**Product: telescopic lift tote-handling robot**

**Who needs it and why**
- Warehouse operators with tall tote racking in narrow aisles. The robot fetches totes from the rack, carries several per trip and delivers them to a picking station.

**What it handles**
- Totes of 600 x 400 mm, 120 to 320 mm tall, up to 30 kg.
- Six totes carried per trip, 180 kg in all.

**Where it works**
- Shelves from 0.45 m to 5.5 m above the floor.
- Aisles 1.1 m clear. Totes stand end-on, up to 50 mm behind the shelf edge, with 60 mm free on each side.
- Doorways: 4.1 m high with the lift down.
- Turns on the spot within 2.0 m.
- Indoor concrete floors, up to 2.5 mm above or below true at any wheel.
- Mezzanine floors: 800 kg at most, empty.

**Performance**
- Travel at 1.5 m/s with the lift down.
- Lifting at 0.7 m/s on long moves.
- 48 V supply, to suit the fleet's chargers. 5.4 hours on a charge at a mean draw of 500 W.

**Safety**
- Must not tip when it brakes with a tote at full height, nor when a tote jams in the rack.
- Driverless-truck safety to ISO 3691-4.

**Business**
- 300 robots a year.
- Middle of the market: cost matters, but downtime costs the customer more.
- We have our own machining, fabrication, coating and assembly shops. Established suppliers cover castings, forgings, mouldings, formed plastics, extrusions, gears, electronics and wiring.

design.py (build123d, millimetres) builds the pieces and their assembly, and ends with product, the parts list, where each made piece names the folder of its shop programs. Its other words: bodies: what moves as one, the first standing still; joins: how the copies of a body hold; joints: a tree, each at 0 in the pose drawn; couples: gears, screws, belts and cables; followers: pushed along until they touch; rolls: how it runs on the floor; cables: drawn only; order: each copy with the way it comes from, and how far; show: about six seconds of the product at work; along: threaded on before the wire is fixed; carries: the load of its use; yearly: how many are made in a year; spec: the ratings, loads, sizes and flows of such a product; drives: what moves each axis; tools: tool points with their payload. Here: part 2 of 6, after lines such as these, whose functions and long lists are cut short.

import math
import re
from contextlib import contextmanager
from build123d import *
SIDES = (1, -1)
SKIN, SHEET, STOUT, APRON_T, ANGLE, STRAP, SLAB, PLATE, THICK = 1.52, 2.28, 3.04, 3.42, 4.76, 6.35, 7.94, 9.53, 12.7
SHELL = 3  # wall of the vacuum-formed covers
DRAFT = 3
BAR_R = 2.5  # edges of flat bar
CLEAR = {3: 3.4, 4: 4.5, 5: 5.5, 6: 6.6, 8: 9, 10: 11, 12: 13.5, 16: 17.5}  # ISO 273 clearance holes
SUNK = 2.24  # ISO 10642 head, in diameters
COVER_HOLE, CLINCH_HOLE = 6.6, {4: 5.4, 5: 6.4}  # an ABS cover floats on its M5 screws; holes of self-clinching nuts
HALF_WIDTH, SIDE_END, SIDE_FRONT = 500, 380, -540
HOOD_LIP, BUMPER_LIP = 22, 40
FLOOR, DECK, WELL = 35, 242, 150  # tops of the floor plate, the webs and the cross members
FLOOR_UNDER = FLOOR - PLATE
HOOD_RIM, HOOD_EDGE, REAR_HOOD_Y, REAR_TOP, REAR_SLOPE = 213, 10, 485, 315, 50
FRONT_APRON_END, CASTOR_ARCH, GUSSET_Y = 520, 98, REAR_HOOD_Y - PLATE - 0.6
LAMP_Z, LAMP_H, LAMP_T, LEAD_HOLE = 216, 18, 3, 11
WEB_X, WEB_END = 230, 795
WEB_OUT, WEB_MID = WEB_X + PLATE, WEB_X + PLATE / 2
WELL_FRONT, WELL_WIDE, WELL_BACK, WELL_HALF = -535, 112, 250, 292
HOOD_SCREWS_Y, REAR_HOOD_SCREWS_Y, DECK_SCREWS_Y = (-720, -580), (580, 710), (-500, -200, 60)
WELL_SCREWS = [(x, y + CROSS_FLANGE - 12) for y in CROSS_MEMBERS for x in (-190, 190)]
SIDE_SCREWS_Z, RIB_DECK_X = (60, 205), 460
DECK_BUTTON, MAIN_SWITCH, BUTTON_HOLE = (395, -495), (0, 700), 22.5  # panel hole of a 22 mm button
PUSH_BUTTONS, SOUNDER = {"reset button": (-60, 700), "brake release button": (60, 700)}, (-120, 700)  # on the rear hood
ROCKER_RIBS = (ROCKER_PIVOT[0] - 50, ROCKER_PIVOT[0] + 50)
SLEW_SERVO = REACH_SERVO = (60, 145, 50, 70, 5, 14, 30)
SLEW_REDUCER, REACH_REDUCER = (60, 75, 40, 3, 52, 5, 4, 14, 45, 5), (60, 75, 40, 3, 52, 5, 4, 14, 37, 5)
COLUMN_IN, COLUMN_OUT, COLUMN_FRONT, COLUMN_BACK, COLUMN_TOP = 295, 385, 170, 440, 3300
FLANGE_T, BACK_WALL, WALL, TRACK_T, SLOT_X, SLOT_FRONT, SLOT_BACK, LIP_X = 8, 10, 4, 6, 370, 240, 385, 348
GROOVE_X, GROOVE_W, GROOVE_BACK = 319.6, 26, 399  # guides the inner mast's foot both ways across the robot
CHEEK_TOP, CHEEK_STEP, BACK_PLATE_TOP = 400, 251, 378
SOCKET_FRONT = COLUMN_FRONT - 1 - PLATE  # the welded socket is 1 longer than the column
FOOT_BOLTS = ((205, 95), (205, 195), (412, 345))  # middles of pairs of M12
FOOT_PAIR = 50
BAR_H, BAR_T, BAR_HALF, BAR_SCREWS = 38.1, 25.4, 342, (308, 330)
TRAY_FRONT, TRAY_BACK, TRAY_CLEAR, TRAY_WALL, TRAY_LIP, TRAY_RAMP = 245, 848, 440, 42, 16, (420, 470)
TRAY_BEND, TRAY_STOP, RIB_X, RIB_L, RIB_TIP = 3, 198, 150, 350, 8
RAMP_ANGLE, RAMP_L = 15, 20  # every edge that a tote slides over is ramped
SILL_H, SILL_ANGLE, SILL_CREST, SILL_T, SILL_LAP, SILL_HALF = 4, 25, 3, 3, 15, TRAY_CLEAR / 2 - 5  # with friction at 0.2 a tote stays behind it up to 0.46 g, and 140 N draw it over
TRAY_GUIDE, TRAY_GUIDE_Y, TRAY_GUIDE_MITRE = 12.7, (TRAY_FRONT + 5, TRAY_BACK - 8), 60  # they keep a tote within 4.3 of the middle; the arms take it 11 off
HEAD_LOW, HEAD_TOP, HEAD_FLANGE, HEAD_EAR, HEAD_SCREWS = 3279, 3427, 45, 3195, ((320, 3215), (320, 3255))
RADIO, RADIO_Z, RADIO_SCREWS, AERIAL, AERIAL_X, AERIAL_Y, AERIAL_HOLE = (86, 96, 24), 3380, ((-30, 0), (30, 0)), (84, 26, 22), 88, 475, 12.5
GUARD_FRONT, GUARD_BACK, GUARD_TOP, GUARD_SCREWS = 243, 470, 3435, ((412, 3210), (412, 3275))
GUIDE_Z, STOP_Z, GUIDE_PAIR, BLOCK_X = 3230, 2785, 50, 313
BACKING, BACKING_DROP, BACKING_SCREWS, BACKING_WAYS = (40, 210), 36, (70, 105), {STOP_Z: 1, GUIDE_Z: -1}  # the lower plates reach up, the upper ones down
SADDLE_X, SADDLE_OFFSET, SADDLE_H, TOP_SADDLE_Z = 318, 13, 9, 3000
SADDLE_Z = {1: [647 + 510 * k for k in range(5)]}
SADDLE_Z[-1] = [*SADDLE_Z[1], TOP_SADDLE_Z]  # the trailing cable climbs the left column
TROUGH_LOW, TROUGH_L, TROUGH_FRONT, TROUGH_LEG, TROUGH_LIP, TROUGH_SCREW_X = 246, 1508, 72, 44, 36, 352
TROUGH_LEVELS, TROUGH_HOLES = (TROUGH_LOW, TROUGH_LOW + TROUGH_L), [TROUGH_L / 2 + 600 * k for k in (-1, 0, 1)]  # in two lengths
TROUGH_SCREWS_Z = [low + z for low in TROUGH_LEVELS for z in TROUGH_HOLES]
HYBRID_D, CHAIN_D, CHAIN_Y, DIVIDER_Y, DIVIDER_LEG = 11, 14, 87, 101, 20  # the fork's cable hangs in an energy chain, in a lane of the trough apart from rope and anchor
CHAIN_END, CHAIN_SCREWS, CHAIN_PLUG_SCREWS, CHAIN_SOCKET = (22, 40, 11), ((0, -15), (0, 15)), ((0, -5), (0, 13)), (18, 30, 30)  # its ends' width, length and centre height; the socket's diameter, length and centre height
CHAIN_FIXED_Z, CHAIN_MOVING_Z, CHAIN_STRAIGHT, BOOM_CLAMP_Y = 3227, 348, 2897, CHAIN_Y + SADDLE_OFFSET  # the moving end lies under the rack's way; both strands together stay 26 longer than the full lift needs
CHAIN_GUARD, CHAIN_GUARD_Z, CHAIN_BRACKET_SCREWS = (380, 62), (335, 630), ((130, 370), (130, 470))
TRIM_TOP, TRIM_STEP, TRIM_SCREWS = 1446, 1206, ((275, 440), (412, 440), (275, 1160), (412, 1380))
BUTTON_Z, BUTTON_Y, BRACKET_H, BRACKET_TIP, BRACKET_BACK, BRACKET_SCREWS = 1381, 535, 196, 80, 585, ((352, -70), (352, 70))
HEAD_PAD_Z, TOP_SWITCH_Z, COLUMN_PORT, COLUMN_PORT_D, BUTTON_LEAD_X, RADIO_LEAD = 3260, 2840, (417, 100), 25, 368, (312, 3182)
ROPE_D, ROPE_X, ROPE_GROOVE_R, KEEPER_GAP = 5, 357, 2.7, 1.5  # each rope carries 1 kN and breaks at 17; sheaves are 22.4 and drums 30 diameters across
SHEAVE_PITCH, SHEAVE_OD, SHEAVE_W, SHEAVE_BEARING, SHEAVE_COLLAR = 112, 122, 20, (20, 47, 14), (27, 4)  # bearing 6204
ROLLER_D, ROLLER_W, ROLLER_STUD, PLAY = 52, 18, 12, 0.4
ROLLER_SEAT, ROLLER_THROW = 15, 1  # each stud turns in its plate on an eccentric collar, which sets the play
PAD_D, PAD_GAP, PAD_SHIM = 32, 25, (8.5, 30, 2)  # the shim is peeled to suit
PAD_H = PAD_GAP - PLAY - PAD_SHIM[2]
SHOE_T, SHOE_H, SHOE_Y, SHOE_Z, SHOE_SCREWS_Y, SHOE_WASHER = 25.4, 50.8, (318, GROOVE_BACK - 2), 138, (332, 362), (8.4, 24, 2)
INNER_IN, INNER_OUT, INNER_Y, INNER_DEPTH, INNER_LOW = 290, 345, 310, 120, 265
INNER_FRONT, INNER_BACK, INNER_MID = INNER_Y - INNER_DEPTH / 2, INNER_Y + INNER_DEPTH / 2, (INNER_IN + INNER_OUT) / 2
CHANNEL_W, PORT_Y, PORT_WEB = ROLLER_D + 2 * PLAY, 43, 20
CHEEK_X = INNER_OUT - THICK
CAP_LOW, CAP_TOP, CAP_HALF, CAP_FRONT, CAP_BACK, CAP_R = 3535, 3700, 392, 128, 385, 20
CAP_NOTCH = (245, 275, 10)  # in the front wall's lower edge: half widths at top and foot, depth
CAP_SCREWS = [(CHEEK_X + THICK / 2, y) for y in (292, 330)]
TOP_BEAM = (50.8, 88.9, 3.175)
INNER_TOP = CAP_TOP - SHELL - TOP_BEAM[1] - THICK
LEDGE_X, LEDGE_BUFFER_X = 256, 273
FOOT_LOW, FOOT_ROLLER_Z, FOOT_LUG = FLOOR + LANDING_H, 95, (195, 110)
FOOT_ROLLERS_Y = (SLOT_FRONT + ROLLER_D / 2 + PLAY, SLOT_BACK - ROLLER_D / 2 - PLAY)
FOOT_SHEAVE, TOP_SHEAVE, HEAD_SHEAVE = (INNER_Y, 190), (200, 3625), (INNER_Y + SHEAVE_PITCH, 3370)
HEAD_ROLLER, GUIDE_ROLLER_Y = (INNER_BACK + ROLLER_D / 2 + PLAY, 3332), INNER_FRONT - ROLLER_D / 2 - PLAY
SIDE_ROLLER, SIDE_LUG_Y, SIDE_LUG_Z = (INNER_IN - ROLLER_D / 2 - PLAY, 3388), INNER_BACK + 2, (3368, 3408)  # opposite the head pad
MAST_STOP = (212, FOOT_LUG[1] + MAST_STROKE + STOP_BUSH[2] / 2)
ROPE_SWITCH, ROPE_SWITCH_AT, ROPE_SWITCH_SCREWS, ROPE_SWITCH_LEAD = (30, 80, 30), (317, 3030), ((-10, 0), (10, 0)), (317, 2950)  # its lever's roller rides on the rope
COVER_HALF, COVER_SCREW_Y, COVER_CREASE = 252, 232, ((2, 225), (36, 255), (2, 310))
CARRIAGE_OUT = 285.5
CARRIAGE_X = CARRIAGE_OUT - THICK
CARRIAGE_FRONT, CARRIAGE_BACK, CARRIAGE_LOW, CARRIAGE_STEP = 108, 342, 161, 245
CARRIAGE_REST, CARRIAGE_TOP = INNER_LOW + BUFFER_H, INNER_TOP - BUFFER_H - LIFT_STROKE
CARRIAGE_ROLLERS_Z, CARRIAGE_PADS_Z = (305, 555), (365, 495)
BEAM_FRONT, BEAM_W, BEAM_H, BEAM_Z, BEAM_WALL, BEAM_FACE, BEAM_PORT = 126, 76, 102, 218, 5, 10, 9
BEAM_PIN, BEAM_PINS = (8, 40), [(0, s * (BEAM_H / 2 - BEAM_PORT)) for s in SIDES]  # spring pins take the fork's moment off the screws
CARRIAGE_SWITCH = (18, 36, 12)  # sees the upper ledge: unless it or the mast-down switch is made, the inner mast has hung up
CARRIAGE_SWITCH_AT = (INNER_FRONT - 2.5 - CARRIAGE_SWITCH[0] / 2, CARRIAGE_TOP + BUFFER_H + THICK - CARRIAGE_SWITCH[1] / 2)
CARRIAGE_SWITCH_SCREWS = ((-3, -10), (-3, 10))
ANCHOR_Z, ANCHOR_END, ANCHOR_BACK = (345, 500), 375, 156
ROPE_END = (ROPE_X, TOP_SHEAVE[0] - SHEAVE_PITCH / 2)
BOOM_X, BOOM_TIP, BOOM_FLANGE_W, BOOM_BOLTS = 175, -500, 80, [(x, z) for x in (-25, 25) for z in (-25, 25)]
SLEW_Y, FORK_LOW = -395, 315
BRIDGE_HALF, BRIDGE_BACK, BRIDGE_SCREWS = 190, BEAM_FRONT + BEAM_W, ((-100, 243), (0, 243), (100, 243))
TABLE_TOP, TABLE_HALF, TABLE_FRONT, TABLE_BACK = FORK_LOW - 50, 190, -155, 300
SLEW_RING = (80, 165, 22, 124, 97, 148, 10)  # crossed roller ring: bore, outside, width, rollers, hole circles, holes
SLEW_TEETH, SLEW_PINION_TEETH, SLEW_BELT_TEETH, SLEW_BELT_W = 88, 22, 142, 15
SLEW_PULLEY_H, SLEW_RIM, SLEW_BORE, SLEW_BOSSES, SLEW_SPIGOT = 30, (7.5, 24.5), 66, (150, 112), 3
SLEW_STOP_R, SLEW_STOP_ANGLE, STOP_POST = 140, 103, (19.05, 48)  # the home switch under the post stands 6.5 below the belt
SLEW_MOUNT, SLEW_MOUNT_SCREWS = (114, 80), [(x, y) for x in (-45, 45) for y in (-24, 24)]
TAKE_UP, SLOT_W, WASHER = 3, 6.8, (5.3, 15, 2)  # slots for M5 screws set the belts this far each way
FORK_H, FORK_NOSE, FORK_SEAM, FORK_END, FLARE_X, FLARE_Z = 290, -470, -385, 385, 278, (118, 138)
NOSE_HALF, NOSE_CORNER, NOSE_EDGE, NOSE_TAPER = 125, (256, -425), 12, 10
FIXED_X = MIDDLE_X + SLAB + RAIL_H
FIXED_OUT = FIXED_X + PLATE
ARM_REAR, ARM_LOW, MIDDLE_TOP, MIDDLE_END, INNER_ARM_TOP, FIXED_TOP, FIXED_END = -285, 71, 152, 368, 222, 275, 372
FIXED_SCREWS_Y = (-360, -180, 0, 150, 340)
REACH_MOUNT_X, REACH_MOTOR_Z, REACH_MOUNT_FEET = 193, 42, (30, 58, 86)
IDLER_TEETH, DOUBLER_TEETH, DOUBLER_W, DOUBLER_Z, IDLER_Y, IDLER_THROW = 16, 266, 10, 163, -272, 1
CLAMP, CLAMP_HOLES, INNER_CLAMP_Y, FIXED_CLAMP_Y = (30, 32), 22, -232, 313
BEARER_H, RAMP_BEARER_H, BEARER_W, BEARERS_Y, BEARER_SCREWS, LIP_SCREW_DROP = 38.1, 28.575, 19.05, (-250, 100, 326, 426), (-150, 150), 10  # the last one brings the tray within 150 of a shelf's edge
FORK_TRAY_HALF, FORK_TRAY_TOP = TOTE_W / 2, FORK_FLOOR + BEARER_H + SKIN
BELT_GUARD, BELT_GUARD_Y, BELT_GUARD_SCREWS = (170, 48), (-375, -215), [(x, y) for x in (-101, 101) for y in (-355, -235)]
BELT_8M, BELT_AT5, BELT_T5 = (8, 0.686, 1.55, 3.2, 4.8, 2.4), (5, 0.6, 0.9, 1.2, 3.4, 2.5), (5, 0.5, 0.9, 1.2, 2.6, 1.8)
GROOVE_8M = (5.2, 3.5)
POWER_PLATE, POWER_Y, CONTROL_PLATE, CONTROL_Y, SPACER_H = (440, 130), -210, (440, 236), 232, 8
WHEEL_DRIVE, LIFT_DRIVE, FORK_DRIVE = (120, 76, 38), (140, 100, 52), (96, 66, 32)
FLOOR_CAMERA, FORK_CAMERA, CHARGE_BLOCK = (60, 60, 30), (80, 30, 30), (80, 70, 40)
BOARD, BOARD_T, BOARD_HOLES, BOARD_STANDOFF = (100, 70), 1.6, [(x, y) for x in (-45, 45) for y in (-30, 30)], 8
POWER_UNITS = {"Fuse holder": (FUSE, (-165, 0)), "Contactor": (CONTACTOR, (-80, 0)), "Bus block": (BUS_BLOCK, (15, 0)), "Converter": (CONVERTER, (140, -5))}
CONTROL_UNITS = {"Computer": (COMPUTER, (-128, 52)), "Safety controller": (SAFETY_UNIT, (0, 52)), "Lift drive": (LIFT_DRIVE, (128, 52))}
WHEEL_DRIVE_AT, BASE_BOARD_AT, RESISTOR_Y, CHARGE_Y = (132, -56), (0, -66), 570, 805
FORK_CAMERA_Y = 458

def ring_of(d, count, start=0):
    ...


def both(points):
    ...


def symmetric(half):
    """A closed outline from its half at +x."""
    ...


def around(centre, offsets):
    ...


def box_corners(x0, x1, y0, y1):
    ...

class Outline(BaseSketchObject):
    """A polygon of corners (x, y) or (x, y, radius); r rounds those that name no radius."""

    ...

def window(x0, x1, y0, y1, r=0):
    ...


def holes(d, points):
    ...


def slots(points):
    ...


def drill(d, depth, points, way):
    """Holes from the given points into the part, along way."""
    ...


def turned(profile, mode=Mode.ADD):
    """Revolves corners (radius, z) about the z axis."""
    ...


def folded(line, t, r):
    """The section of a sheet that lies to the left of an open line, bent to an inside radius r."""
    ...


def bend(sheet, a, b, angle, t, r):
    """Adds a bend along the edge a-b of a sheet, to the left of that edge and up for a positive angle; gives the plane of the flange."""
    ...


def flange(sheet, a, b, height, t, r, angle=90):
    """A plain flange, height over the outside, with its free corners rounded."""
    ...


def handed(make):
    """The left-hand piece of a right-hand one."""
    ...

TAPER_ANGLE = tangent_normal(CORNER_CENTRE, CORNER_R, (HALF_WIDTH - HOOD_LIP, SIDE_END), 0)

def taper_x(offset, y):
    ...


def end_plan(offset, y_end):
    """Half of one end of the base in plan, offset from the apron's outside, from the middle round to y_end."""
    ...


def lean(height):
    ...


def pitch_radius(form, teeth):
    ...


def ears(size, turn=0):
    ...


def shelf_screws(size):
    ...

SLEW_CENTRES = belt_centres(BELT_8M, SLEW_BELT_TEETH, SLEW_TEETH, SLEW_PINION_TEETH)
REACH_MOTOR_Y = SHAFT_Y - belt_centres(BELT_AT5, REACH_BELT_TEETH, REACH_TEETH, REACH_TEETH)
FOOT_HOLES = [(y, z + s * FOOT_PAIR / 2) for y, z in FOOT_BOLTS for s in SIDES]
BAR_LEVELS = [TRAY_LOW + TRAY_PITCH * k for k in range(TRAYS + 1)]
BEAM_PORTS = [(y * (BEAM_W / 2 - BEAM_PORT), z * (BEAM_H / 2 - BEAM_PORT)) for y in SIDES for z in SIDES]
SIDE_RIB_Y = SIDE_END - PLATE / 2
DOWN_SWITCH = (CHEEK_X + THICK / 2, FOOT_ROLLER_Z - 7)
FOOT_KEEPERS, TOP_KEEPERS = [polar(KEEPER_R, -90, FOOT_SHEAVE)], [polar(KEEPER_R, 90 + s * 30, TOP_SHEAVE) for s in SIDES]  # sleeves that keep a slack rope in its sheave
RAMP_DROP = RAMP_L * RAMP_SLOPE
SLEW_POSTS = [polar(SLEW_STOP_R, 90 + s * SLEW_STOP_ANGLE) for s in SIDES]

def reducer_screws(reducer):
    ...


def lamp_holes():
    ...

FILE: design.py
# ---------------------------------------------------------------- the base's covers and shelves

def hood_body(levels, y_open, wall):
    """A solid through outlines (offset, z), its edges rounded, that reaches past the hood's open end and rim."""
    with BuildPart() as body:
        for offset, z in levels:
            with BuildSketch(Plane.XY.offset(z)):
                Outline(symmetric(end_plan(offset, y_open - 60)[::-1]))
        loft(ruled=True)
        for _, z in levels[1:]:
            rim = [e for e in body.edges() if abs(e.bounding_box().min.Z - z) < 0.01 and e.bounding_box().size.Z < 0.01 and e.bounding_box().max.Y > y_open]
            fillet(rim, HOOD_EDGE - wall)
    return body.part


def front_hood_body(wall=0):
    top = DECK + SHELL - wall
    return hood_body([(HOOD_LIP - wall + lean(20), HOOD_RIM - 20), (HOOD_LIP - wall - lean(top - HOOD_RIM), top)], -SIDE_FRONT, wall)


def rear_hood_body(wall=0):
    knee = DECK + 6 - wall * 0.4
    return hood_body([(HOOD_LIP - wall + lean(20), HOOD_RIM - 20), (HOOD_LIP - wall - lean(knee - HOOD_RIM), knee), (-REAR_SLOPE - wall * 0.4, REAR_TOP - wall)], REAR_HOOD_Y, wall)


def hood_shell(body, y_open):
    add(body())
    add(body(SHELL), mode=Mode.SUBTRACT)
    split(bisect_by=Plane.XY.offset(HOOD_RIM))
    split(bisect_by=Plane(origin=(0, y_open, 0), z_dir=(0, 1, 0)))


def make_front_hood():
    with BuildPart() as hood:
        hood_shell(front_hood_body, -SIDE_FRONT)
        drill(COVER_HOLE, SHELL, both([(WEB_MID, -y, DECK) for y in HOOD_SCREWS_Y]), (0, 0, 1))
        lamp_holes()
    return hood.part


def make_rear_hood():
    with BuildPart() as hood:
        hood_shell(rear_hood_body, REAR_HOOD_Y)
        drill(COVER_HOLE, SHELL, both([(WEB_MID, y, REAR_TOP) for y in REAR_HOOD_SCREWS_Y]), (0, 0, -1))
        drill(BUTTON_HOLE, SHELL, [(*p, REAR_TOP) for p in (MAIN_SWITCH, SOUNDER, *PUSH_BUTTONS.values())], (0, 0, -1))
    return hood.part


def side_cover():
    """Deck and side wall in one sheet; the wall's front end turns in along the taper."""
    r, gap = 3, 2
    fold, front, beside = HALF_WIDTH - SKIN - r, SIDE_FRONT + 1, COLUMN_OUT + PLATE + gap
    crease = -SIDE_END + 1
    deck = Plane.XY.offset(DECK)
    with BuildSketch(deck) as top:
        Outline([(WEB_X - 4, front, 2), (taper_x(HOOD_LIP - 6, -front), front, 2), (fold - 3, crease - 3), (fold - 3, crease), (fold, crease), (fold, SIDE_END),
                 (fold - 3, SIDE_END), (taper_x(HOOD_LIP - 6, GUSSET_Y - gap), GUSSET_Y - gap, 2), (beside, GUSSET_Y - gap, 2),
                 (beside, SOCKET_FRONT - gap, 2), (COLUMN_IN, SOCKET_FRONT - gap, 2), (COLUMN_IN, WELL_WIDE - 10, 2), (WEB_X - 4, WELL_WIDE - 10, 2)])
        holes(CLEAR[5], [(WEB_MID, y) for y in DECK_SCREWS_Y] + [(RIB_DECK_X, y) for y in (ROCKER_RIBS[1], SIDE_RIB_Y)])
    extrude(top.sketch, SKIN)
    wall = bend(deck, (fold, SIDE_END), (fold, crease), -90, SKIN, r)
    length, height = SIDE_END - crease, DECK - r - FLOOR_UNDER
    with BuildSketch(wall) as side:
        Outline([(0, 0), (length, 0), (length, height), (0, height, 4)])
        holes(CLEAR[5], [(SIDE_END - y, DECK - r - z) for y in (ROCKER_RIBS[1], SIDE_RIB_Y) for z in SIDE_SCREWS_Z])
    extrude(side.sketch, SKIN)
    facet = bend(wall, (length, height), (length, 2), -TAPER_ANGLE, SKIN, r)
    run = (crease - front) / math.cos(math.radians(TAPER_ANGLE))
    with BuildSketch(facet) as nose:
        Outline([(0, 0), (height - 2, 0), (height - 2, run, 2), (0, run, 4)])
    extrude(nose.sketch, SKIN)


def make_right_side_cover():
    with BuildPart() as cover:
        side_cover()
        drill(BUTTON_HOLE, SKIN, [(*DECK_BUTTON, DECK)], (0, 0, 1))
    return cover.part


def make_left_side_cover():
    with BuildPart() as cover:
        side_cover()
        mirror(about=Plane.YZ, mode=Mode.REPLACE)
    return cover.part


def make_well_pan():
    r = 2
    half, front, end = WEB_X - 0.5 - SKIN - r, WELL_FRONT + SKIN + r, WELL_WIDE - 10
    floor = Plane.XY.offset(WELL)
    with BuildPart() as pan:
        with BuildSketch(floor):
            Outline(symmetric([(half - 2, front), (half - 2, front + 2), (half, front + 2), (half, end), (half - 3, end), (half - 3, WELL_WIDE, 2), (WELL_HALF, WELL_WIDE, 3), (WELL_HALF, WELL_BACK - 5, 3)]))
            holes(CLEAR[5], WELL_SCREWS + both([(WEB_MID, COVER_SCREW_Y)]))
        extrude(amount=SKIN)
        for a, b in (((half, end), (half, front + 2)), ((-half, front + 2), (-half, end)), ((half - 2, front), (2 - half, front))):
            flange(floor, a, b, DECK - WELL - 1, SKIN, r)
    return pan.part


def make_winch_cover():
    foot, top, front = WELL + SKIN, BACK_PLATE_TOP, WELL_BACK
    with BuildPart() as cover:
        with BuildSketch(Plane.YZ):
            Outline(folded([(COVER_SCREW_Y - 14, foot), (front + 2, foot), *around((front, 0), COVER_CREASE), (front + 2, top),
                            (REAR_HOOD_Y + 5, top), (REAR_HOOD_Y + 45, REAR_TOP + 2)], SKIN, 4))
        extrude(amount=COVER_HALF, both=True)
        drill(CLEAR[5], SKIN, both([(WEB_MID, COVER_SCREW_Y, foot), (WEB_MID + 5, COLUMN_BACK + PLATE / 2, top)]), (0, 0, 1))
    return cover.part


def make_winch_guard():
    """Closes the winch cover's side, and lifts off with it."""
    front, back, low, top = WELL_BACK + 2, COLUMN_BACK - 1, WELL + 2, BACK_PLATE_TOP
    with BuildPart() as guard:
        with BuildSketch():
            Outline([(front, low, 8), (back, low), (back, top), (front, top), *around((WELL_BACK, 0), COVER_CREASE[::-1])], 5)
        extrude(amount=SKIN)
    return guard.part


def make_power_plate():
    with BuildPart() as plate:
        with BuildSketch():
            RectangleRounded(*POWER_PLATE, 5)
            holes(CLEAR[5], shelf_screws(POWER_PLATE))
            holes(4, [p for size, at in POWER_UNITS.values() for p in around(at, ears(size))])
        extrude(amount=ANGLE)
    return plate.part


def make_control_plate():
    with BuildPart() as plate:
        with BuildSketch():
            RectangleRounded(*CONTROL_PLATE, 5)
            holes(CLEAR[5], shelf_screws(CONTROL_PLATE))
            holes(4, [p for size, at in CONTROL_UNITS.values() for p in around(at, ears(size))] + both(around(WHEEL_DRIVE_AT, ears(WHEEL_DRIVE))))
            holes(3, around(BASE_BOARD_AT, BOARD_HOLES))
        extrude(amount=ANGLE)
    return plate.part


def make_io_board():
    with BuildPart() as board:
        with BuildSketch():
            Rectangle(*BOARD)
            holes(3.2, BOARD_HOLES)
        extrude(amount=BOARD_T)
    return board.part


# ---------------------------------------------------------------- outer mast

def outer_section():
    """A channel with a hollow web and a box behind; the inner mast's foot rolls in the slot between lip and box, and its shoe slides in the box's groove. Gives outline and voids."""
    solid, flange_y, lip = COLUMN_OUT - FLANGE_T, COLUMN_FRONT + FLANGE_T, SLOT_FRONT - TRACK_T
    near, far, wall, back = GROOVE_X - GROOVE_W / 2, GROOVE_X + GROOVE_W / 2, WALL + 1, COLUMN_BACK - BACK_WALL
    outline = [(COLUMN_IN, COLUMN_FRONT, 2), (COLUMN_OUT, COLUMN_FRONT, 3), (COLUMN_OUT, COLUMN_BACK, 3), (COLUMN_IN, COLUMN_BACK, 3), (COLUMN_IN, SLOT_BACK, 3),
               (near, SLOT_BACK, 1), (near, GROOVE_BACK, 1), (far, GROOVE_BACK, 1), (far, SLOT_BACK, 1),
               (SLOT_X, SLOT_BACK, 1), (SLOT_X, SLOT_FRONT, 1), (LIP_X, SLOT_FRONT, 1), (LIP_X, lip, 1), (solid, lip, 2), (solid, flange_y, 2), (COLUMN_IN, flange_y, 2)]
    voids = [box_corners(SLOT_X + WALL, COLUMN_OUT - WALL, SLOT_FRONT, INNER_Y - 12), box_corners(SLOT_X + WALL, COLUMN_OUT - WALL, INNER_Y + 12, SLOT_BACK),
             [(COLUMN_IN + wall, GROOVE_BACK + wall), (far + wall, GROOVE_BACK + wall), (far + wall, SLOT_BACK + TRACK_T), (solid, SLOT_BACK + TRACK_T), (solid, back), (COLUMN_IN + wall, back)]]
    return outline, [[(*p, 1) for p in void] for void in voids]


def extruded(section, z0, z1):
    outline, voids = section
    with BuildSketch(Plane.XY.offset(z0)) as profile:
        Outline(outline)
        for void in voids:
            Outline(void, mode=Mode.SUBTRACT)
    extrude(profile.sketch, z1 - z0)


def pair(z):
    return [z + s * GUIDE_PAIR / 2 for s in SIDES]


def outer_column(s):
    extruded(outer_section(), FLOOR, COLUMN_TOP)
    front = lambda points: [(x, COLUMN_FRONT, z) for x, z in points]
    back = lambda points: [(x, COLUMN_BACK, z) for x, z in points]
    side = lambda points: [(COLUMN_OUT, y, z) for y, z in points]
    drill(CLEAR[8], FLANGE_T, front([(BLOCK_X + THICK / 2, z) for z in pair(GUIDE_Z) + pair(STOP_Z)]), (0, 1, 0))
    drill(5, FLANGE_T, front([(BLOCK_X + THICK / 2, z + way * v) for z, way in BACKING_WAYS.items() for v in BACKING_SCREWS]), (0, 1, 0))
    drill(CLEAR[5], FLANGE_T, front([(SADDLE_X, z) for z in SADDLE_Z[s]]), (0, 1, 0))
    drill(8, BACK_WALL, back([(x, z) for x in BAR_SCREWS for z in BAR_LEVELS] + list(HEAD_SCREWS)), (0, -1, 0))
    drill(5, BACK_WALL, back(around((0, BUTTON_Z), BRACKET_SCREWS)), (0, -1, 0))
    drill(CLEAR[12], FLANGE_T, side(FOOT_HOLES), (-1, 0, 0))
    with Locations(*[Plane(origin=p, z_dir=(1, 0, 0)) for p in side(FOOT_BOLTS)]):  # each nut plate is screwed in before the column is stood up
        CounterSinkHole(CLEAR[5] / 2, SUNK * 5 / 2, FLANGE_T, 90)
    drill(5, FLANGE_T, side(GUARD_SCREWS), (-1, 0, 0))
    for p in TRIM_SCREWS:
        drill(4, FLANGE_T if p[0] > SLOT_BACK else WALL, side([p]), (-1, 0, 0))
    drill(CLEAR[8], COLUMN_OUT - SLOT_X, side([(INNER_Y, HEAD_PAD_Z)]), (-1, 0, 0))
    drill(4, BACK_WALL, back(around(ROPE_SWITCH_AT, ROPE_SWITCH_SCREWS)), (0, -1, 0))
    drill(LEAD_HOLE, BACK_WALL, back([(BUTTON_LEAD_X, BUTTON_Z), ROPE_SWITCH_LEAD]), (0, -1, 0))  # leads run down the box
    drill(COLUMN_PORT_D, WALL + 1, [(COLUMN_IN, *COLUMN_PORT)], (1, 0, 0))


def make_right_column():
    with BuildPart() as column:
        outer_column(1)
        drill(LEAD_HOLE, BACK_WALL, [(RADIO_LEAD[0], COLUMN_BACK, RADIO_LEAD[1])], (0, -1, 0))
        drill(CLEAR[12], FLANGE_T, [(DOWN_SWITCH[0], COLUMN_FRONT, DOWN_SWITCH[1])], (0, 1, 0))
        drill(CLEAR[4], FLANGE_T, [(COLUMN_OUT, MAST_STOP[0], TOP_SWITCH_Z + s * 10) for s in SIDES], (-1, 0, 0))
    return column.part


def make_left_column():
    with BuildPart() as column:
        outer_column(-1)
        drill(5, FLANGE_T, [(TROUGH_SCREW_X, COLUMN_FRONT, z) for z in TROUGH_SCREWS_Z], (0, 1, 0))
        mirror(about=Plane.YZ, mode=Mode.REPLACE)
    return column.part


def make_nut_plate():
    with BuildPart() as plate:
        with BuildSketch():
            RectangleRounded(32, FOOT_PAIR + 32, 4)
            holes(12, [(0, s * FOOT_PAIR / 2) for s in SIDES])
            holes(5, [(0, 0)])
        extrude(amount=THICK)
    return plate.part


def make_cross_bar():
    with BuildPart() as bar:
        Box(2 * BAR_HALF, BAR_T, BAR_H, align=(Align.CENTER, Align.MIN, Align.CENTER))
        with Locations(*[Plane(origin=p, z_dir=(0, 1, 0)) for p in both([(x, BAR_T, 0) for x in BAR_SCREWS])]):  # the ropes pass close behind
            CounterSinkHole(CLEAR[8] / 2, SUNK * 8 / 2, counter_sink_angle=90)
    return bar.part


def make_tray():
    r = TRAY_BEND
    half, back = TRAY_CLEAR / 2 - r, TRAY_BACK - r
    length, wall, lip = back - 3 - TRAY_FRONT, TRAY_WALL - r - SHEET, TRAY_LIP - r - SHEET
    with BuildPart() as tray:
        with BuildSketch():
            Outline(symmetric([(half, TRAY_FRONT), (half, back - 3), (TRAY_STOP, back - 3), (TRAY_STOP, back)]))
        extrude(amount=SHEET)
        side = [(0, 0), (length, 0), (length, wall, 4), (TRAY_RAMP[1] - TRAY_FRONT, wall, 20), (TRAY_RAMP[0] - TRAY_FRONT, lip, 20), (0, lip, 4)]
        with BuildSketch(bend(Plane.XY, (-half, TRAY_FRONT), (-half, back - 3), 90, SHEET, r)):
            Outline(side)
        extrude(amount=SHEET)
        with BuildSketch(bend(Plane.XY, (half, back - 3), (half, TRAY_FRONT), 90, SHEET, r)):
            Outline([(length - p[0], *p[1:]) for p in side])
        extrude(amount=SHEET)
        flange(Plane.XY, (-TRAY_STOP, back), (TRAY_STOP, back), TRAY_WALL, SHEET, r)  # the fork's arms pass beside it
    return tray.part


def sill_section():
    """Across y and z, from the top of the tray's front edge: a ramp up from the fork, and a steeper one behind the crest."""
    crest = -SILL_H / math.tan(math.radians(SILL_ANGLE))
    nose, under = crest - SILL_CREST - RAMP_L, -SHEET - SILL_T
    return [(nose, under), (SILL_LAP, under), (SILL_LAP, -SHEET), (0, -SHEET), (0, 0), (crest, SILL_H), (crest - SILL_CREST, SILL_H), (nose, SILL_H - RAMP_DROP)], []


def make_tray_sill():
    """Extruded along z; its x is the robot's y."""
    with BuildPart() as sill:
        extruded(sill_section(), -SILL_HALF, SILL_HALF)
    return sill.part


def make_tray_guide():
    """Along x, with its lead-in toward -x; turned over, it serves the other side."""
    half, run = TRAY_GUIDE / 2, TRAY_GUIDE * math.tan(math.radians(TRAY_GUIDE_MITRE))
    with BuildPart() as guide:
        with BuildSketch():
            Outline([(0, -half), (TRAY_GUIDE_Y[1] - TRAY_GUIDE_Y[0], -half), (TRAY_GUIDE_Y[1] - TRAY_GUIDE_Y[0], half), (run, half)])
        extrude(amount=half, both=True)
    return guide.part


def make_tray_rib():
    with BuildPart() as rib:
        with BuildSketch():
            Outline([(0, 0), (0, -BAR_H), (40, -BAR_H, 40), (RIB_L, -RIB_TIP, 4), (RIB_L, 0)])
        extrude(amount=STRAP)
    return rib.part


def make_head_beam():
    """A channel, open to the rear, whose web reaches down behind each column."""
    r = 11
    top, low, ear = HEAD_TOP - r - STRAP, HEAD_LOW + r + STRAP, COLUMN_IN - 10
    web = Plane(origin=(0, COLUMN_BACK, 0), x_dir=(-1, 0, 0), z_dir=(0, 1, 0))
    with BuildPart() as beam:
        with BuildSketch(web):
            Outline(symmetric([(ear, low), (ear, low + 6, 4.5), (COLUMN_IN, low + 6, 4.5), (COLUMN_IN, HEAD_EAR, 6), (INNER_OUT, HEAD_EAR, 6), (INNER_OUT, top)]))
            holes(CLEAR[8], both(HEAD_SCREWS))
            holes(CLEAR[4], around((0, RADIO_Z), RADIO_SCREWS))
            holes(30, [(0, RADIO_Z)])
        extrude(amount=STRAP)
        flange(web, (-INNER_OUT, top), (INNER_OUT, top), HEAD_FLANGE + 5, STRAP, r)
        flange(web, (ear, low), (-ear, low), HEAD_FLANGE, STRAP, r)
        drill(AERIAL_HOLE, STRAP, both([(AERIAL_X, AERIAL_Y, HEAD_TOP)]), (0, 0, -1))
    return beam.part


def make_head_cheek():
    """The head roller goes in through its notch."""
    room = ROLLER_D / 2 + 1.5
    y, z = HEAD_ROLLER[0] + room, HEAD_ROLLER[1] + ROLLER_THROW + room
    with BuildPart() as cheek:
        with BuildSketch():
            Outline([(y, COLUMN_TOP), (COLUMN_BACK, COLUMN_TOP), (COLUMN_BACK, HEAD_TOP - 16), (SLOT_BACK, HEAD_TOP - 16, 20), (SLOT_BACK, z, 4), (y, z, room)])
            holes(PIN_SPIGOT[0], [HEAD_SHEAVE])
        extrude(amount=THICK)
    return cheek.part


def make_head_lug():
    (y, z), top = HEAD_ROLLER, SIDE_LUG_Z[1]
    with BuildPart() as lug:
        with BuildSketch():
            Outline([(SIDE_LUG_Y, z - 20, 10), (COLUMN_BACK, z - 45), (COLUMN_BACK, top), (SIDE_LUG_Y, top)])
            holes(ROLLER_SEAT, [HEAD_ROLLER])
        extrude(amount=THICK)
    return lug.part

HEAD_LUG_X = INNER_IN + 1 - THICK


def make_side_lug():
    """Its roller holds the inner column against the head pad."""
    (low, top), tip = SIDE_LUG_Z, SIDE_ROLLER[0] - 20
    with BuildPart() as lug:
        with BuildSketch():
            Outline([(tip, low, 10), (HEAD_LUG_X, low), (HEAD_LUG_X, top), (tip, top, 10)])
            holes(ROLLER_SEAT, [SIDE_ROLLER])
        extrude(amount=THICK)
    return lug.part


def make_right_sheave_guard():
    r, low = 3, COLUMN_TOP + 2
    side, fold, top, tab = Plane.YZ.offset(COLUMN_OUT), GUARD_FRONT + SHEET + r, GUARD_TOP - SHEET - r, GUARD_SCREWS[0]
    with BuildPart() as guard:
        with BuildSketch(side):
            Outline([(fold, low), (tab[0] - 14, low, 4), (tab[0] - 14, tab[1] - 14, 6), (tab[0] + 14, tab[1] - 14, 6), (tab[0] + 14, low, 4), (GUARD_BACK, low, 8), (GUARD_BACK, top),
                     (SLOT_BACK, top), (SLOT_BACK, top - 3), (SLOT_BACK - 4, top - 3), (SLOT_BACK - 4, GUARD_TOP, 2), (fold, GUARD_TOP)])
            window(fold + 24, tab[0] - 14, low + 20, GUARD_TOP - 32, 14)
            holes(CLEAR[5], GUARD_SCREWS)
        extrude(amount=SHEET)
        flange(side, (fold, low), (fold, GUARD_TOP), COLUMN_OUT + SHEET - LIP_X, SHEET, r, -90)
        flange(side, (SLOT_BACK, top), (GUARD_BACK, top), COLUMN_OUT + SHEET - LIP_X, SHEET, r, -90)  # lies 1.7 over the head sheave's rim, and keeps the rope in
    return guard.part


def make_left_sheave_guard():
    return handed(make_right_sheave_guard)


def block_threads(z):
    drill(8, 22, [(COLUMN_FRONT + FLANGE_T, v, THICK / 2) for v in pair(z)], (1, 0, 0))


def make_guide_block():
    seat = COLUMN_FRONT + FLANGE_T
    with BuildPart() as block:
        with BuildSketch():
            Outline([(seat, GUIDE_Z - 42), (seat + 26, GUIDE_Z - 42, 5), (GUIDE_ROLLER_Y + 18, GUIDE_Z - 16, 8), (GUIDE_ROLLER_Y + 18, GUIDE_Z + 16, 8), (seat + 26, GUIDE_Z + 42, 5), (seat, GUIDE_Z + 42)])
            holes(ROLLER_SEAT, [(GUIDE_ROLLER_Y, GUIDE_Z)])
        extrude(amount=THICK)
        block_threads(GUIDE_Z)
    return block.part


def make_stop_block():
    seat, (y, z) = COLUMN_FRONT + FLANGE_T, MAST_STOP
    with BuildPart() as block:
        with BuildSketch():
            Outline([(seat, STOP_Z - 42), (seat + 28, STOP_Z - 42, 5), (y + 18, z - 40, 20), (y + 18, z + 20, 10), (seat, z + 20)])
            holes(10, [MAST_STOP])
        extrude(amount=THICK)
        block_threads(STOP_Z)
    return block.part


def make_backing_plate():
    """About the middle of its block's two screws."""
    with BuildPart() as plate:
        with BuildSketch():
            with Locations((0, BACKING_DROP)):
                RectangleRounded(*BACKING, 4)
            holes(CLEAR[8], [(0, z) for z in pair(0)])
            holes(CLEAR[5], [(0, z) for z in BACKING_SCREWS])
        extrude(amount=ANGLE)
    return plate.part


def make_cable_trough():
    x = -COLUMN_OUT
    with BuildPart() as trough:
        with BuildSketch():
            Outline(folded([(x + TROUGH_LEG, COLUMN_FRONT), (x, COLUMN_FRONT), (x, TROUGH_FRONT), (x + TROUGH_LIP, TROUGH_FRONT)], SKIN, 2))
        extrude(amount=TROUGH_L)
        drill(CLEAR[5], SKIN, [(-TROUGH_SCREW_X, COLUMN_FRONT, z) for z in TROUGH_HOLES], (0, -1, 0))
        drill(CLEAR[4], SKIN, [(x, *p) for p in around((CHAIN_Y, CHAIN_FIXED_Z - TROUGH_LEVELS[1]), CHAIN_SCREWS)], (1, 0, 0))
    return trough.part


def make_trough_divider():
    x = SKIN - COLUMN_OUT
    with BuildPart() as divider:
        with BuildSketch():
            Outline(folded([(x, DIVIDER_Y + DIVIDER_LEG), (x, DIVIDER_Y), (TROUGH_LIP - COLUMN_OUT, DIVIDER_Y)], SKIN, 2))
        extrude(amount=TROUGH_L)
    return divider.part


def make_mast_trim():
    front, back, neck = CHEEK_STEP, COLUMN_BACK - 12, 322
    with BuildPart() as trim:
        with BuildSketch():
            Outline([(front, CHEEK_TOP + 2), (back, CHEEK_TOP + 2), (back, TRIM_TOP), (neck + 45, TRIM_TOP), (neck, TRIM_TOP - 45), (neck, TRIM_STEP + 60), (front, TRIM_STEP)], 4)
            holes(CLEAR[4], TRIM_SCREWS)
        extrude(amount=SKIN)
    return trim.part


def make_right_button_bracket():
    r = 3
    side = Plane.YZ.offset(COLUMN_OUT - SHEET)
    root, tip, half, tip_half = COLUMN_BACK + SHEET + r, BRACKET_BACK - SHEET - r, BRACKET_H / 2, BRACKET_TIP / 2
    with BuildPart() as bracket:
        with BuildSketch(side):
            Outline([(root, -half), (root + 12, -half), (tip - 12, -tip_half), (tip, -tip_half), (tip, tip_half), (tip - 12, tip_half), (root + 12, half), (root, half)])
            holes(BUTTON_HOLE, [(BUTTON_Y, 0)])
        extrude(amount=SHEET)
        flange(side, (root, -half), (root, half), 44, SHEET, r, -90)
        flange(side, (tip, tip_half), (tip, -tip_half), 62, SHEET, r, -90)
        drill(CLEAR[5], SHEET, [(x, COLUMN_BACK, z) for x, z in BRACKET_SCREWS], (0, 1, 0))
        drill(LEAD_HOLE, SHEET, [(BUTTON_LEAD_X, COLUMN_BACK, 0)], (0, 1, 0))
    return bracket.part


def make_left_button_bracket():
    return handed(make_right_button_bracket)


# ---------------------------------------------------------------- sheaves and pads

SHEAVE_SHOULDER, SHEAVE_FLARE, BORE_GROOVE = 2, 20, (49.5, 1.85)  # circlip DIN 472 47 x 1.75


def make_sheave():
    """z = 0 is the face toward the cheek."""
    seat, rim, middle, floor = SHEAVE_BEARING[1] / 2, SHEAVE_OD / 2, SHEAVE_W / 2, (SHEAVE_PITCH - ROPE_D) / 2
    clip, groove = SHEAVE_SHOULDER + SHEAVE_BEARING[2], BORE_GROOVE[0] / 2
    flare = math.radians(SHEAVE_FLARE)
    apex = floor + ROPE_GROOVE_R - ROPE_GROOVE_R / math.sin(flare)
    mouth = (rim - apex) * math.tan(flare)
    with BuildPart() as sheave:
        turned([(seat - 3, 0), (rim - 1, 0), (rim, 1), (rim, middle - mouth), (apex, middle, ROPE_GROOVE_R), (rim, middle + mouth), (rim, SHEAVE_W - 1), (rim - 1, SHEAVE_W),
                (seat + 0.5, SHEAVE_W), (seat, SHEAVE_W - 0.5), (seat, clip + BORE_GROOVE[1]), (groove, clip + BORE_GROOVE[1]), (groove, clip), (seat, clip),
                (seat, SHEAVE_SHOULDER), (seat - 3, SHEAVE_SHOULDER)])
    return sheave.part


PIN_SPIGOT, PIN_THREAD, PIN_SOCKET, SEAT_GROOVE = (16, 12), 10, (10, 8), (19, 1.3)  # circlip DIN 471 20 x 1.2


def make_sheave_pin():
    """z = 0 bears on the cheek; the spigot, with its thread inside, points to -z. A key in the other end holds it while its bolt is driven."""
    seat, collar, clip = SHEAVE_BEARING[0] / 2, SHEAVE_COLLAR[0] / 2, SHEAVE_COLLAR[1] + SHEAVE_BEARING[2]
    r, end, groove, lip = PIN_SPIGOT[0] / 2 - 0.02, -PIN_SPIGOT[1], SEAT_GROOVE[0] / 2, clip + SEAT_GROOVE[1]
    with BuildPart() as pin:
        turned([(0, end), (r - 0.5, end), (r, end + 0.5), (r, 0), (collar, 0), (collar, SHEAVE_COLLAR[1]),
                (seat, SHEAVE_COLLAR[1]), (seat, clip), (groove, clip), (groove, lip), (seat, lip), (seat, clip + 3), (seat - 0.5, clip + 3.5), (0, clip + 3.5)])
        drill(PIN_THREAD, clip + 3.5 - end, [(0, 0, end)], (0, 0, 1))
        hexagon(PIN_SOCKET[0] + 0.1, clip + 3.5 - PIN_SOCKET[1], clip + 3.5, Mode.SUBTRACT)
    return pin.part


def make_slide_pad():
    r, h = PAD_D / 2, PAD_H
    with BuildPart() as pad:
        turned([(4, 0), (r - 0.5, 0), (r, 0.5), (r, h - 2), (r - 2, h), (4, h)])
    return pad.part


def make_guide_shoe():
    """Its rear end runs in the outer column's groove."""
    with BuildPart() as shoe:
        with BuildSketch(Plane.XZ.offset(-SHOE_Y[1])):
            RectangleRounded(SHOE_T, SHOE_H, BAR_R)
        extrude(amount=SHOE_Y[1] - SHOE_Y[0])
        drill(CLEAR[8], SHOE_T, [(-SHOE_T / 2, y, 0) for y in SHOE_SCREWS_Y], (1, 0, 0))
    return shoe.part


# ---------------------------------------------------------------- inner mast

def screw_port(x, y, d):
    return [(*p, d / 2) for p in box_corners(x - d / 2, x + d / 2, y - d / 2, y + d / 2)]


def inner_section():
    """About the column's middle: a box with a channel toward -x for the carriage's rollers, and two M12 screw ports."""
    w, d, c, floor = (INNER_OUT - INNER_IN) / 2, INNER_DEPTH / 2, CHANNEL_W / 2, CARRIAGE_OUT + PAD_GAP - INNER_MID
    outline = [(-w, -d, 3), (w, -d, 3), (w, d, 3), (-w, d, 3), (-w, c, 1), (floor, c, 1), (floor, -c, 1), (-w, -c, 1)]
    voids = [box_corners(floor + WALL, w - WALL, -c, c)]
    voids += [box_corners(x * PORT_WEB / 2, x * (w - WALL), y * (c + WALL + 1), y * (d - WALL - 1)) for x in SIDES for y in SIDES]
    return outline, [[(*p, 1) for p in void] for void in voids] + [screw_port(0, s * PORT_Y, 10.2) for s in SIDES]


def make_inner_column():
    length = INNER_TOP - INNER_LOW
    with BuildPart() as column:
        extruded(inner_section(), 0, length)
        for z, way in ((0, 1), (length, -1)):
            drill(12, 36, [(0, s * PORT_Y, z) for s in SIDES], (0, 0, way))
    return column.part


def make_column_end_plate():
    """Its ledge carries the buffer that ends the carriage's stroke."""
    with BuildPart() as plate:
        with BuildSketch():
            Outline([(INNER_OUT, -INNER_DEPTH / 2), (INNER_OUT, INNER_DEPTH / 2), (INNER_IN, INNER_DEPTH / 2, 5), (LEDGE_X, 22, 8), (LEDGE_X, -INNER_DEPTH / 2, 4)])
            holes(CLEAR[12], [(INNER_MID, s * PORT_Y) for s in SIDES])
            holes(8, [(LEDGE_BUFFER_X, 0)])
        extrude(amount=THICK)
    return plate.part


def make_foot_plate():
    """The lug in front meets the mast's upper stop."""
    top = INNER_LOW - THICK
    with BuildPart() as plate:
        with BuildSketch():
            Outline([(FOOT_LUG[0], FOOT_LOW, 4), (SLOT_BACK - 6, FOOT_LOW, 8), (SLOT_BACK - 6, FOOT_LUG[1] + 15, 20), (INNER_BACK, FOOT_LUG[1] + 50, 20), (INNER_BACK, top), (INNER_FRONT, top),
                     (INNER_FRONT, FOOT_LUG[1], 10), (FOOT_LUG[0], FOOT_LUG[1], 4)])
            holes(ROLLER_SEAT, [(y, FOOT_ROLLER_Z) for y in FOOT_ROLLERS_Y])
            holes(8, [(y, SHOE_Z) for y in SHOE_SCREWS_Y])
            holes(PIN_SPIGOT[0], [FOOT_SHEAVE])
            holes(6, FOOT_KEEPERS)
        extrude(amount=THICK)
    return plate.part


def make_top_cheek():
    y, z = TOP_SHEAVE
    seat, top = INNER_TOP + THICK, CAP_TOP - SHELL
    with BuildPart() as cheek:
        with BuildSketch():
            Outline([(y - 26, z - 24, 18), (INNER_FRONT - 1, z - 24), (INNER_FRONT - 1, seat), (INNER_BACK - 4, seat), (INNER_BACK - 22, top, 8), (y - 45, top, 14), (y - 45, top - 30, 14)])
            holes(PIN_SPIGOT[0], [TOP_SHEAVE])
            holes(6, TOP_KEEPERS)
        extrude(amount=THICK)
        drill(5, 14, [(v, top, THICK / 2) for _, v in CAP_SCREWS], (0, -1, 0))
    return cheek.part


def make_top_beam():
    w, h, wall = TOP_BEAM
    with BuildPart() as beam:
        with BuildSketch(Plane.YZ):
            RectangleRounded(w, h, 2 * wall)
            RectangleRounded(w - 2 * wall, h - 2 * wall, wall, mode=Mode.SUBTRACT)
        extrude(amount=CHEEK_X, both=True)
        drill(20, wall, both([(LEDGE_BUFFER_X, 0, -h / 2)]), (0, 0, 1))  # clears the buffer's stud, and vents the tube
    return beam.part


def cap_body(wall=0):
    below = 20
    with BuildPart() as body:
        with BuildSketch(Plane.XY.offset(CAP_LOW - below)):
            with Locations((0, (CAP_FRONT + CAP_BACK) / 2)):
                RectangleRounded(2 * (CAP_HALF - wall + lean(below)), CAP_BACK - CAP_FRONT - 2 * wall + 2 * lean(below), CAP_R + 12 - wall)
        extrude(amount=CAP_TOP - wall - CAP_LOW + below, taper=DRAFT)
        fillet(body.edges().group_by(Axis.Z)[-1], CAP_R - wall)
    return body.part


def make_top_cap():
    with BuildPart() as cap:
        add(cap_body())
        add(cap_body(SHELL), mode=Mode.SUBTRACT)
        split(bisect_by=Plane.XY.offset(CAP_LOW))
        with BuildSketch(Plane.XZ.offset(-CAP_FRONT)):
            Outline(symmetric([(CAP_NOTCH[1], CAP_LOW), (CAP_NOTCH[0], CAP_LOW + CAP_NOTCH[2])]))
        extrude(amount=2 * SHELL, both=True, mode=Mode.SUBTRACT)
        drill(COVER_HOLE, SHELL, [(*p, CAP_TOP) for p in both(CAP_SCREWS)], (0, 0, -1))
    return cap.part


# ---------------------------------------------------------------- carriage

BEAM_Y, BOOM_TOP = BEAM_FRONT + BEAM_W / 2, BEAM_Z + BEAM_H / 2 - 4


def make_carriage_plate():
    ear = CARRIAGE_SWITCH_AT[1] + CARRIAGE_SWITCH[1] / 2 + 2
    with BuildPart() as plate:
        with BuildSketch():
            Outline([(CARRIAGE_FRONT, CARRIAGE_LOW, 12), (CARRIAGE_STEP, CARRIAGE_LOW, 12), (CARRIAGE_STEP, CARRIAGE_REST, 8), (CARRIAGE_BACK, CARRIAGE_REST, 8), (CARRIAGE_BACK, CARRIAGE_TOP, 8),
                     (CARRIAGE_STEP, CARRIAGE_TOP, 4), (CARRIAGE_STEP, ear, 5), (CARRIAGE_STEP - 22, ear, 5), (CARRIAGE_STEP - 30, ANCHOR_Z[1], 20), (CARRIAGE_FRONT, ANCHOR_Z[1])])
            window(COLUMN_FRONT - 10, CARRIAGE_STEP - 3, 322, 410, 15)
            holes(ROLLER_SEAT, [(INNER_Y, z) for z in CARRIAGE_ROLLERS_Z])
            holes(CLEAR[8], [(INNER_Y, z) for z in CARRIAGE_PADS_Z] + around((BEAM_Y, BEAM_Z), BEAM_PORTS))
            holes(BEAM_PIN[0], around((BEAM_Y, BEAM_Z), BEAM_PINS))
            holes(4, around(CARRIAGE_SWITCH_AT, CARRIAGE_SWITCH_SCREWS))
            holes(5, CHAIN_BRACKET_SCREWS)
        extrude(amount=THICK)
    return plate.part


def make_rope_anchor():
    """The same piece serves both sides, so it has the adjuster's hole at either end."""
    half = (ANCHOR_END - CARRIAGE_OUT) / 2
    with BuildPart() as anchor:
        with BuildSketch(Plane.YZ):
            Outline(folded([(ANCHOR_BACK, ANCHOR_Z[1]), (CARRIAGE_FRONT, ANCHOR_Z[1]), (CARRIAGE_FRONT, ANCHOR_Z[0])], STRAP, 11))
        extrude(amount=half, both=True)
        drill(CLEAR[10], STRAP, both([(ROPE_X - CARRIAGE_OUT - half, ROPE_END[1], ANCHOR_Z[1])]), (0, 0, -1))
    return anchor.part


def make_chain_bracket():
    """Carries the energy chain's moving end on its inner face, and shields the chain's lane from the fork."""
    r, (low, top), (tip, front), (y, z) = 3, CHAIN_GUARD_Z, CHAIN_GUARD, CHAIN_BRACKET_SCREWS[1]
    leg, fold = Plane.YZ.offset(-CARRIAGE_X), front + r
    with BuildPart() as bracket:
        with BuildSketch(leg):
            Outline([(fold, low), (y + 15, low, 6), (y + 15, z + 20, 10), (fold + 15, top, 6), (fold, top)])
            holes(CLEAR[5], CHAIN_BRACKET_SCREWS)
            holes(CLEAR[4], around((CHAIN_Y, CHAIN_MOVING_Z), CHAIN_PLUG_SCREWS))
        extrude(amount=SHEET)
        flange(leg, (fold, low), (fold, top), tip - CARRIAGE_X + SHEET, SHEET, r, -90)
    return bracket.part


def beam_section():
    """Across y and z: a box with a thick front wall, four M8 screw ports and two bosses for the pins."""
    w, h, corner = BEAM_W / 2, BEAM_H / 2, 2 * BEAM_PORT
    half = [(BEAM_FACE - w, h - corner), (corner - w, h - corner), (corner - w, h - BEAM_WALL), (-BEAM_PORT, h - BEAM_WALL), (-BEAM_PORT, h - corner),
            (BEAM_PORT, h - corner), (BEAM_PORT, h - BEAM_WALL), (w - corner, h - BEAM_WALL), (w - corner, h - corner), (w - BEAM_WALL, h - corner)]
    void = [(*p, 2) for p in half + [(y, -z) for y, z in half[::-1]]]
    return [(*p, 3) for p in box_corners(-w, w, -h, h)], [void] + [screw_port(*p, 6.8) for p in BEAM_PORTS]


def make_carriage_beam():
    """Extruded along z; its x is the robot's y."""
    with BuildPart() as beam:
        extruded(beam_section(), -CARRIAGE_X, CARRIAGE_X)
        for s in SIDES:
            drill(8, 28, [(*p, s * CARRIAGE_X) for p in BEAM_PORTS], (0, 0, -s))
            drill(BEAM_PIN[0], BEAM_PIN[1] - THICK + 3, [(*p, s * CARRIAGE_X) for p in BEAM_PINS], (0, 0, -s))
            drill(8, BEAM_FACE, [(-BEAM_W / 2, z, s * BOOM_X + x) for x, z in BOOM_BOLTS], (1, 0, 0))
        drill(8, BEAM_FACE, [(-BEAM_W / 2, z - BEAM_Z, x) for x, z in BRIDGE_SCREWS], (1, 0, 0))
    return beam.part


def make_tote_bridge():
    """Flush with the fork's tray, it carries a tote across to a storage tray's sill."""
    under, foot, shoulder = FORK_LOW + FORK_TRAY_TOP - SHEET, BOOM_X - BOOM_FLANGE_W / 2 - 3, BEAM_Z + BEAM_H / 2 + 10
    with BuildPart() as bridge:
        with BuildSketch(Plane.YZ):
            Outline(folded([(BEAM_FRONT, BEAM_Z), (BEAM_FRONT, under - RAMP_DROP), (BEAM_FRONT + RAMP_L, under), (BRIDGE_BACK - RAMP_L, under), (BRIDGE_BACK, under - RAMP_DROP)], SHEET, 3))
        extrude(amount=BRIDGE_HALF, both=True)
        with BuildSketch(Plane.XZ.offset(-BEAM_FRONT)):  # clears the boom's flanges
            for s in SIDES:
                Outline([(s * foot, BEAM_Z), (s * BRIDGE_HALF, BEAM_Z), (s * BRIDGE_HALF, under - 30), (s * foot, shoulder, 10)])
        extrude(amount=SHEET, mode=Mode.SUBTRACT)
        drill(CLEAR[8], SHEET, [(x, BEAM_FRONT, z) for x, z in BRIDGE_SCREWS], (0, -1, 0))
    return bridge.part


def make_boom():
    under, root, table_end = TABLE_TOP - PLATE, BEAM_FRONT - PLATE, SLEW_Y + TABLE_BACK
    with BuildPart() as boom:
        with BuildSketch():
            Outline([(BOOM_TIP, under), (BOOM_TIP, under - 16, 5), (root - 90, BEAM_Z - BEAM_H / 2 + 4, 100), (root, BEAM_Z - BEAM_H / 2 + 4), (root, BOOM_TOP),
                     (root - 60, BOOM_TOP, 60), (table_end + 10, under, 20)])
        extrude(amount=THICK)
        drill(5, 14, [(BOOM_CLAMP_Y, BOOM_TOP, THICK / 2)], (0, -1, 0))
    return boom.part


def make_boom_flange():
    with BuildPart() as plate:
        with BuildSketch():
            RectangleRounded(BOOM_FLANGE_W, BEAM_H, 5)
            holes(CLEAR[8], BOOM_BOLTS)
        extrude(amount=PLATE)
    return plate.part


def make_slew_table():
    with BuildPart() as table:
        with BuildSketch():
            Outline(symmetric([(TABLE_HALF - 50, TABLE_FRONT), (TABLE_HALF, TABLE_FRONT + 50), (TABLE_HALF, TABLE_BACK)]), 15)
            holes(SLEW_BORE, [(0, 0)])
            holes(CLEAR[5], ring_of(SLEW_RING[4], SLEW_RING[6]))
            holes(10, [(0, SLEW_STOP_R)])
            holes(12, SLEW_POSTS[:1])  # the home switch looks up at a stop post
            window(-130, 130, SLEW_STOP_R + 35, TABLE_BACK - 35, 25)
        extrude(amount=PLATE)
    return table.part


SLEW_PULLEY_R = pitch_radius(BELT_8M, SLEW_TEETH) - BELT_8M[1]


def make_slew_pulley():
    """Fixed on the table, and the pedestal of the slew ring; the fork's pulley walks round it."""
    bore, low, high, spigot = SLEW_BORE / 2, SLEW_BOSSES[0] / 2, SLEW_BOSSES[1] / 2, SLEW_RING[0] / 2 - 0.02
    top, (width, depth) = SLEW_PULLEY_H + SLEW_SPIGOT, GROOVE_8M
    with BuildPart() as pulley:
        turned([(bore + 1, 0), (low, 0), (low, SLEW_RIM[0]), (SLEW_PULLEY_R, SLEW_RIM[0]), (SLEW_PULLEY_R, SLEW_RIM[1]), (high, SLEW_RIM[1]), (high, SLEW_PULLEY_H),
                (spigot, SLEW_PULLEY_H), (spigot, top - 0.5), (spigot - 0.5, top), (bore + 1, top), (bore, top - 1), (bore, 1)])
        with BuildSketch():
            with PolarLocations(SLEW_PULLEY_R, SLEW_TEETH):
                SlotOverall(2 * depth, width)
            with Locations(*ring_of(SLEW_RING[4], SLEW_RING[6])):
                Circle(CLEAR[5] / 2)
        extrude(amount=SLEW_PULLEY_H, mode=Mode.SUBTRACT)
    return pulley.part


# ---------------------------------------------------------------- fork frame

REACH_MOUNT_SCREWS = [(REACH_MOUNT_X + PLATE / 2, REACH_MOTOR_Y + y) for y in REACH_MOUNT_FEET]
BEARER_HOLES = [(x, y) for x in BEARER_SCREWS for y in BEARERS_Y]


def make_fork_floor():
    half, room = FIXED_OUT + 4, SLEW_SERVO[0] / 2 + 3
    with BuildPart() as floor:
        with BuildSketch():
            Outline(symmetric([(NOSE_HALF, FORK_NOSE + 16), (REACH_MOUNT_X + 10, REACH_MOTOR_Y - 36), (NOSE_CORNER[0] - 16, REACH_MOTOR_Y - 14), (half - 6, FORK_SEAM + 4), (half, FORK_SEAM + 20),
                               (half, FIXED_END + 3), (FORK_TRAY_HALF - 5, FIXED_END + 3), (FORK_TRAY_HALF - 5, BEARERS_Y[3] + 14), (FORK_CAMERA[0] / 2 + 24, FORK_CAMERA_Y + 17)]), 6)
            holes(SLEW_RING[3] + 12, [(0, 0)])
            holes(5, ring_of(SLEW_RING[5], SLEW_RING[6]))
            holes(CLEAR[10], SLEW_POSTS)
            window(-room, room, -SLEW_CENTRES - room - TAKE_UP, -SLEW_CENTRES + room + TAKE_UP, 5)  # the slew drive goes in from below
            holes(5, around((0, -SLEW_CENTRES), SLEW_MOUNT_SCREWS))
            slots(REACH_MOUNT_SCREWS)
            holes(CLEAR[5], both([(FIXED_X + PLATE / 2, y) for y in FIXED_SCREWS_Y]) + BEARER_HOLES)
            holes(4, around((0, FORK_CAMERA_Y), ears(FORK_CAMERA)) + BELT_GUARD_SCREWS)
            for s in SIDES:
                window(s * 30, s * 185, BEARERS_Y[1] + 40, BEARERS_Y[2] - 30, 20)
                window(s * 80, s * 185, BEARERS_Y[0] + 45, -85, 20)
        extrude(amount=PLATE)
    return floor.part


def make_slew_mount():
    with BuildPart() as mount:
        with BuildSketch():
            RectangleRounded(*SLEW_MOUNT, 8)
            holes(SLEW_REDUCER[2] + 0.3, [(0, 0)])
            holes(CLEAR[5], reducer_screws(SLEW_REDUCER))
            slots(SLEW_MOUNT_SCREWS)
        extrude(amount=PLATE)
    return mount.part


def make_stop_post():
    d, length = STOP_POST
    with BuildPart() as post:
        Cylinder(d / 2, length, align=(Align.CENTER, Align.CENTER, Align.MAX))
        drill(10, 20, [(0, 0, 0)], (0, 0, -1))
    return post.part


def clamp_holes(y):
    return [(y, DOUBLER_Z + s * CLAMP_HOLES / 2) for s in SIDES]
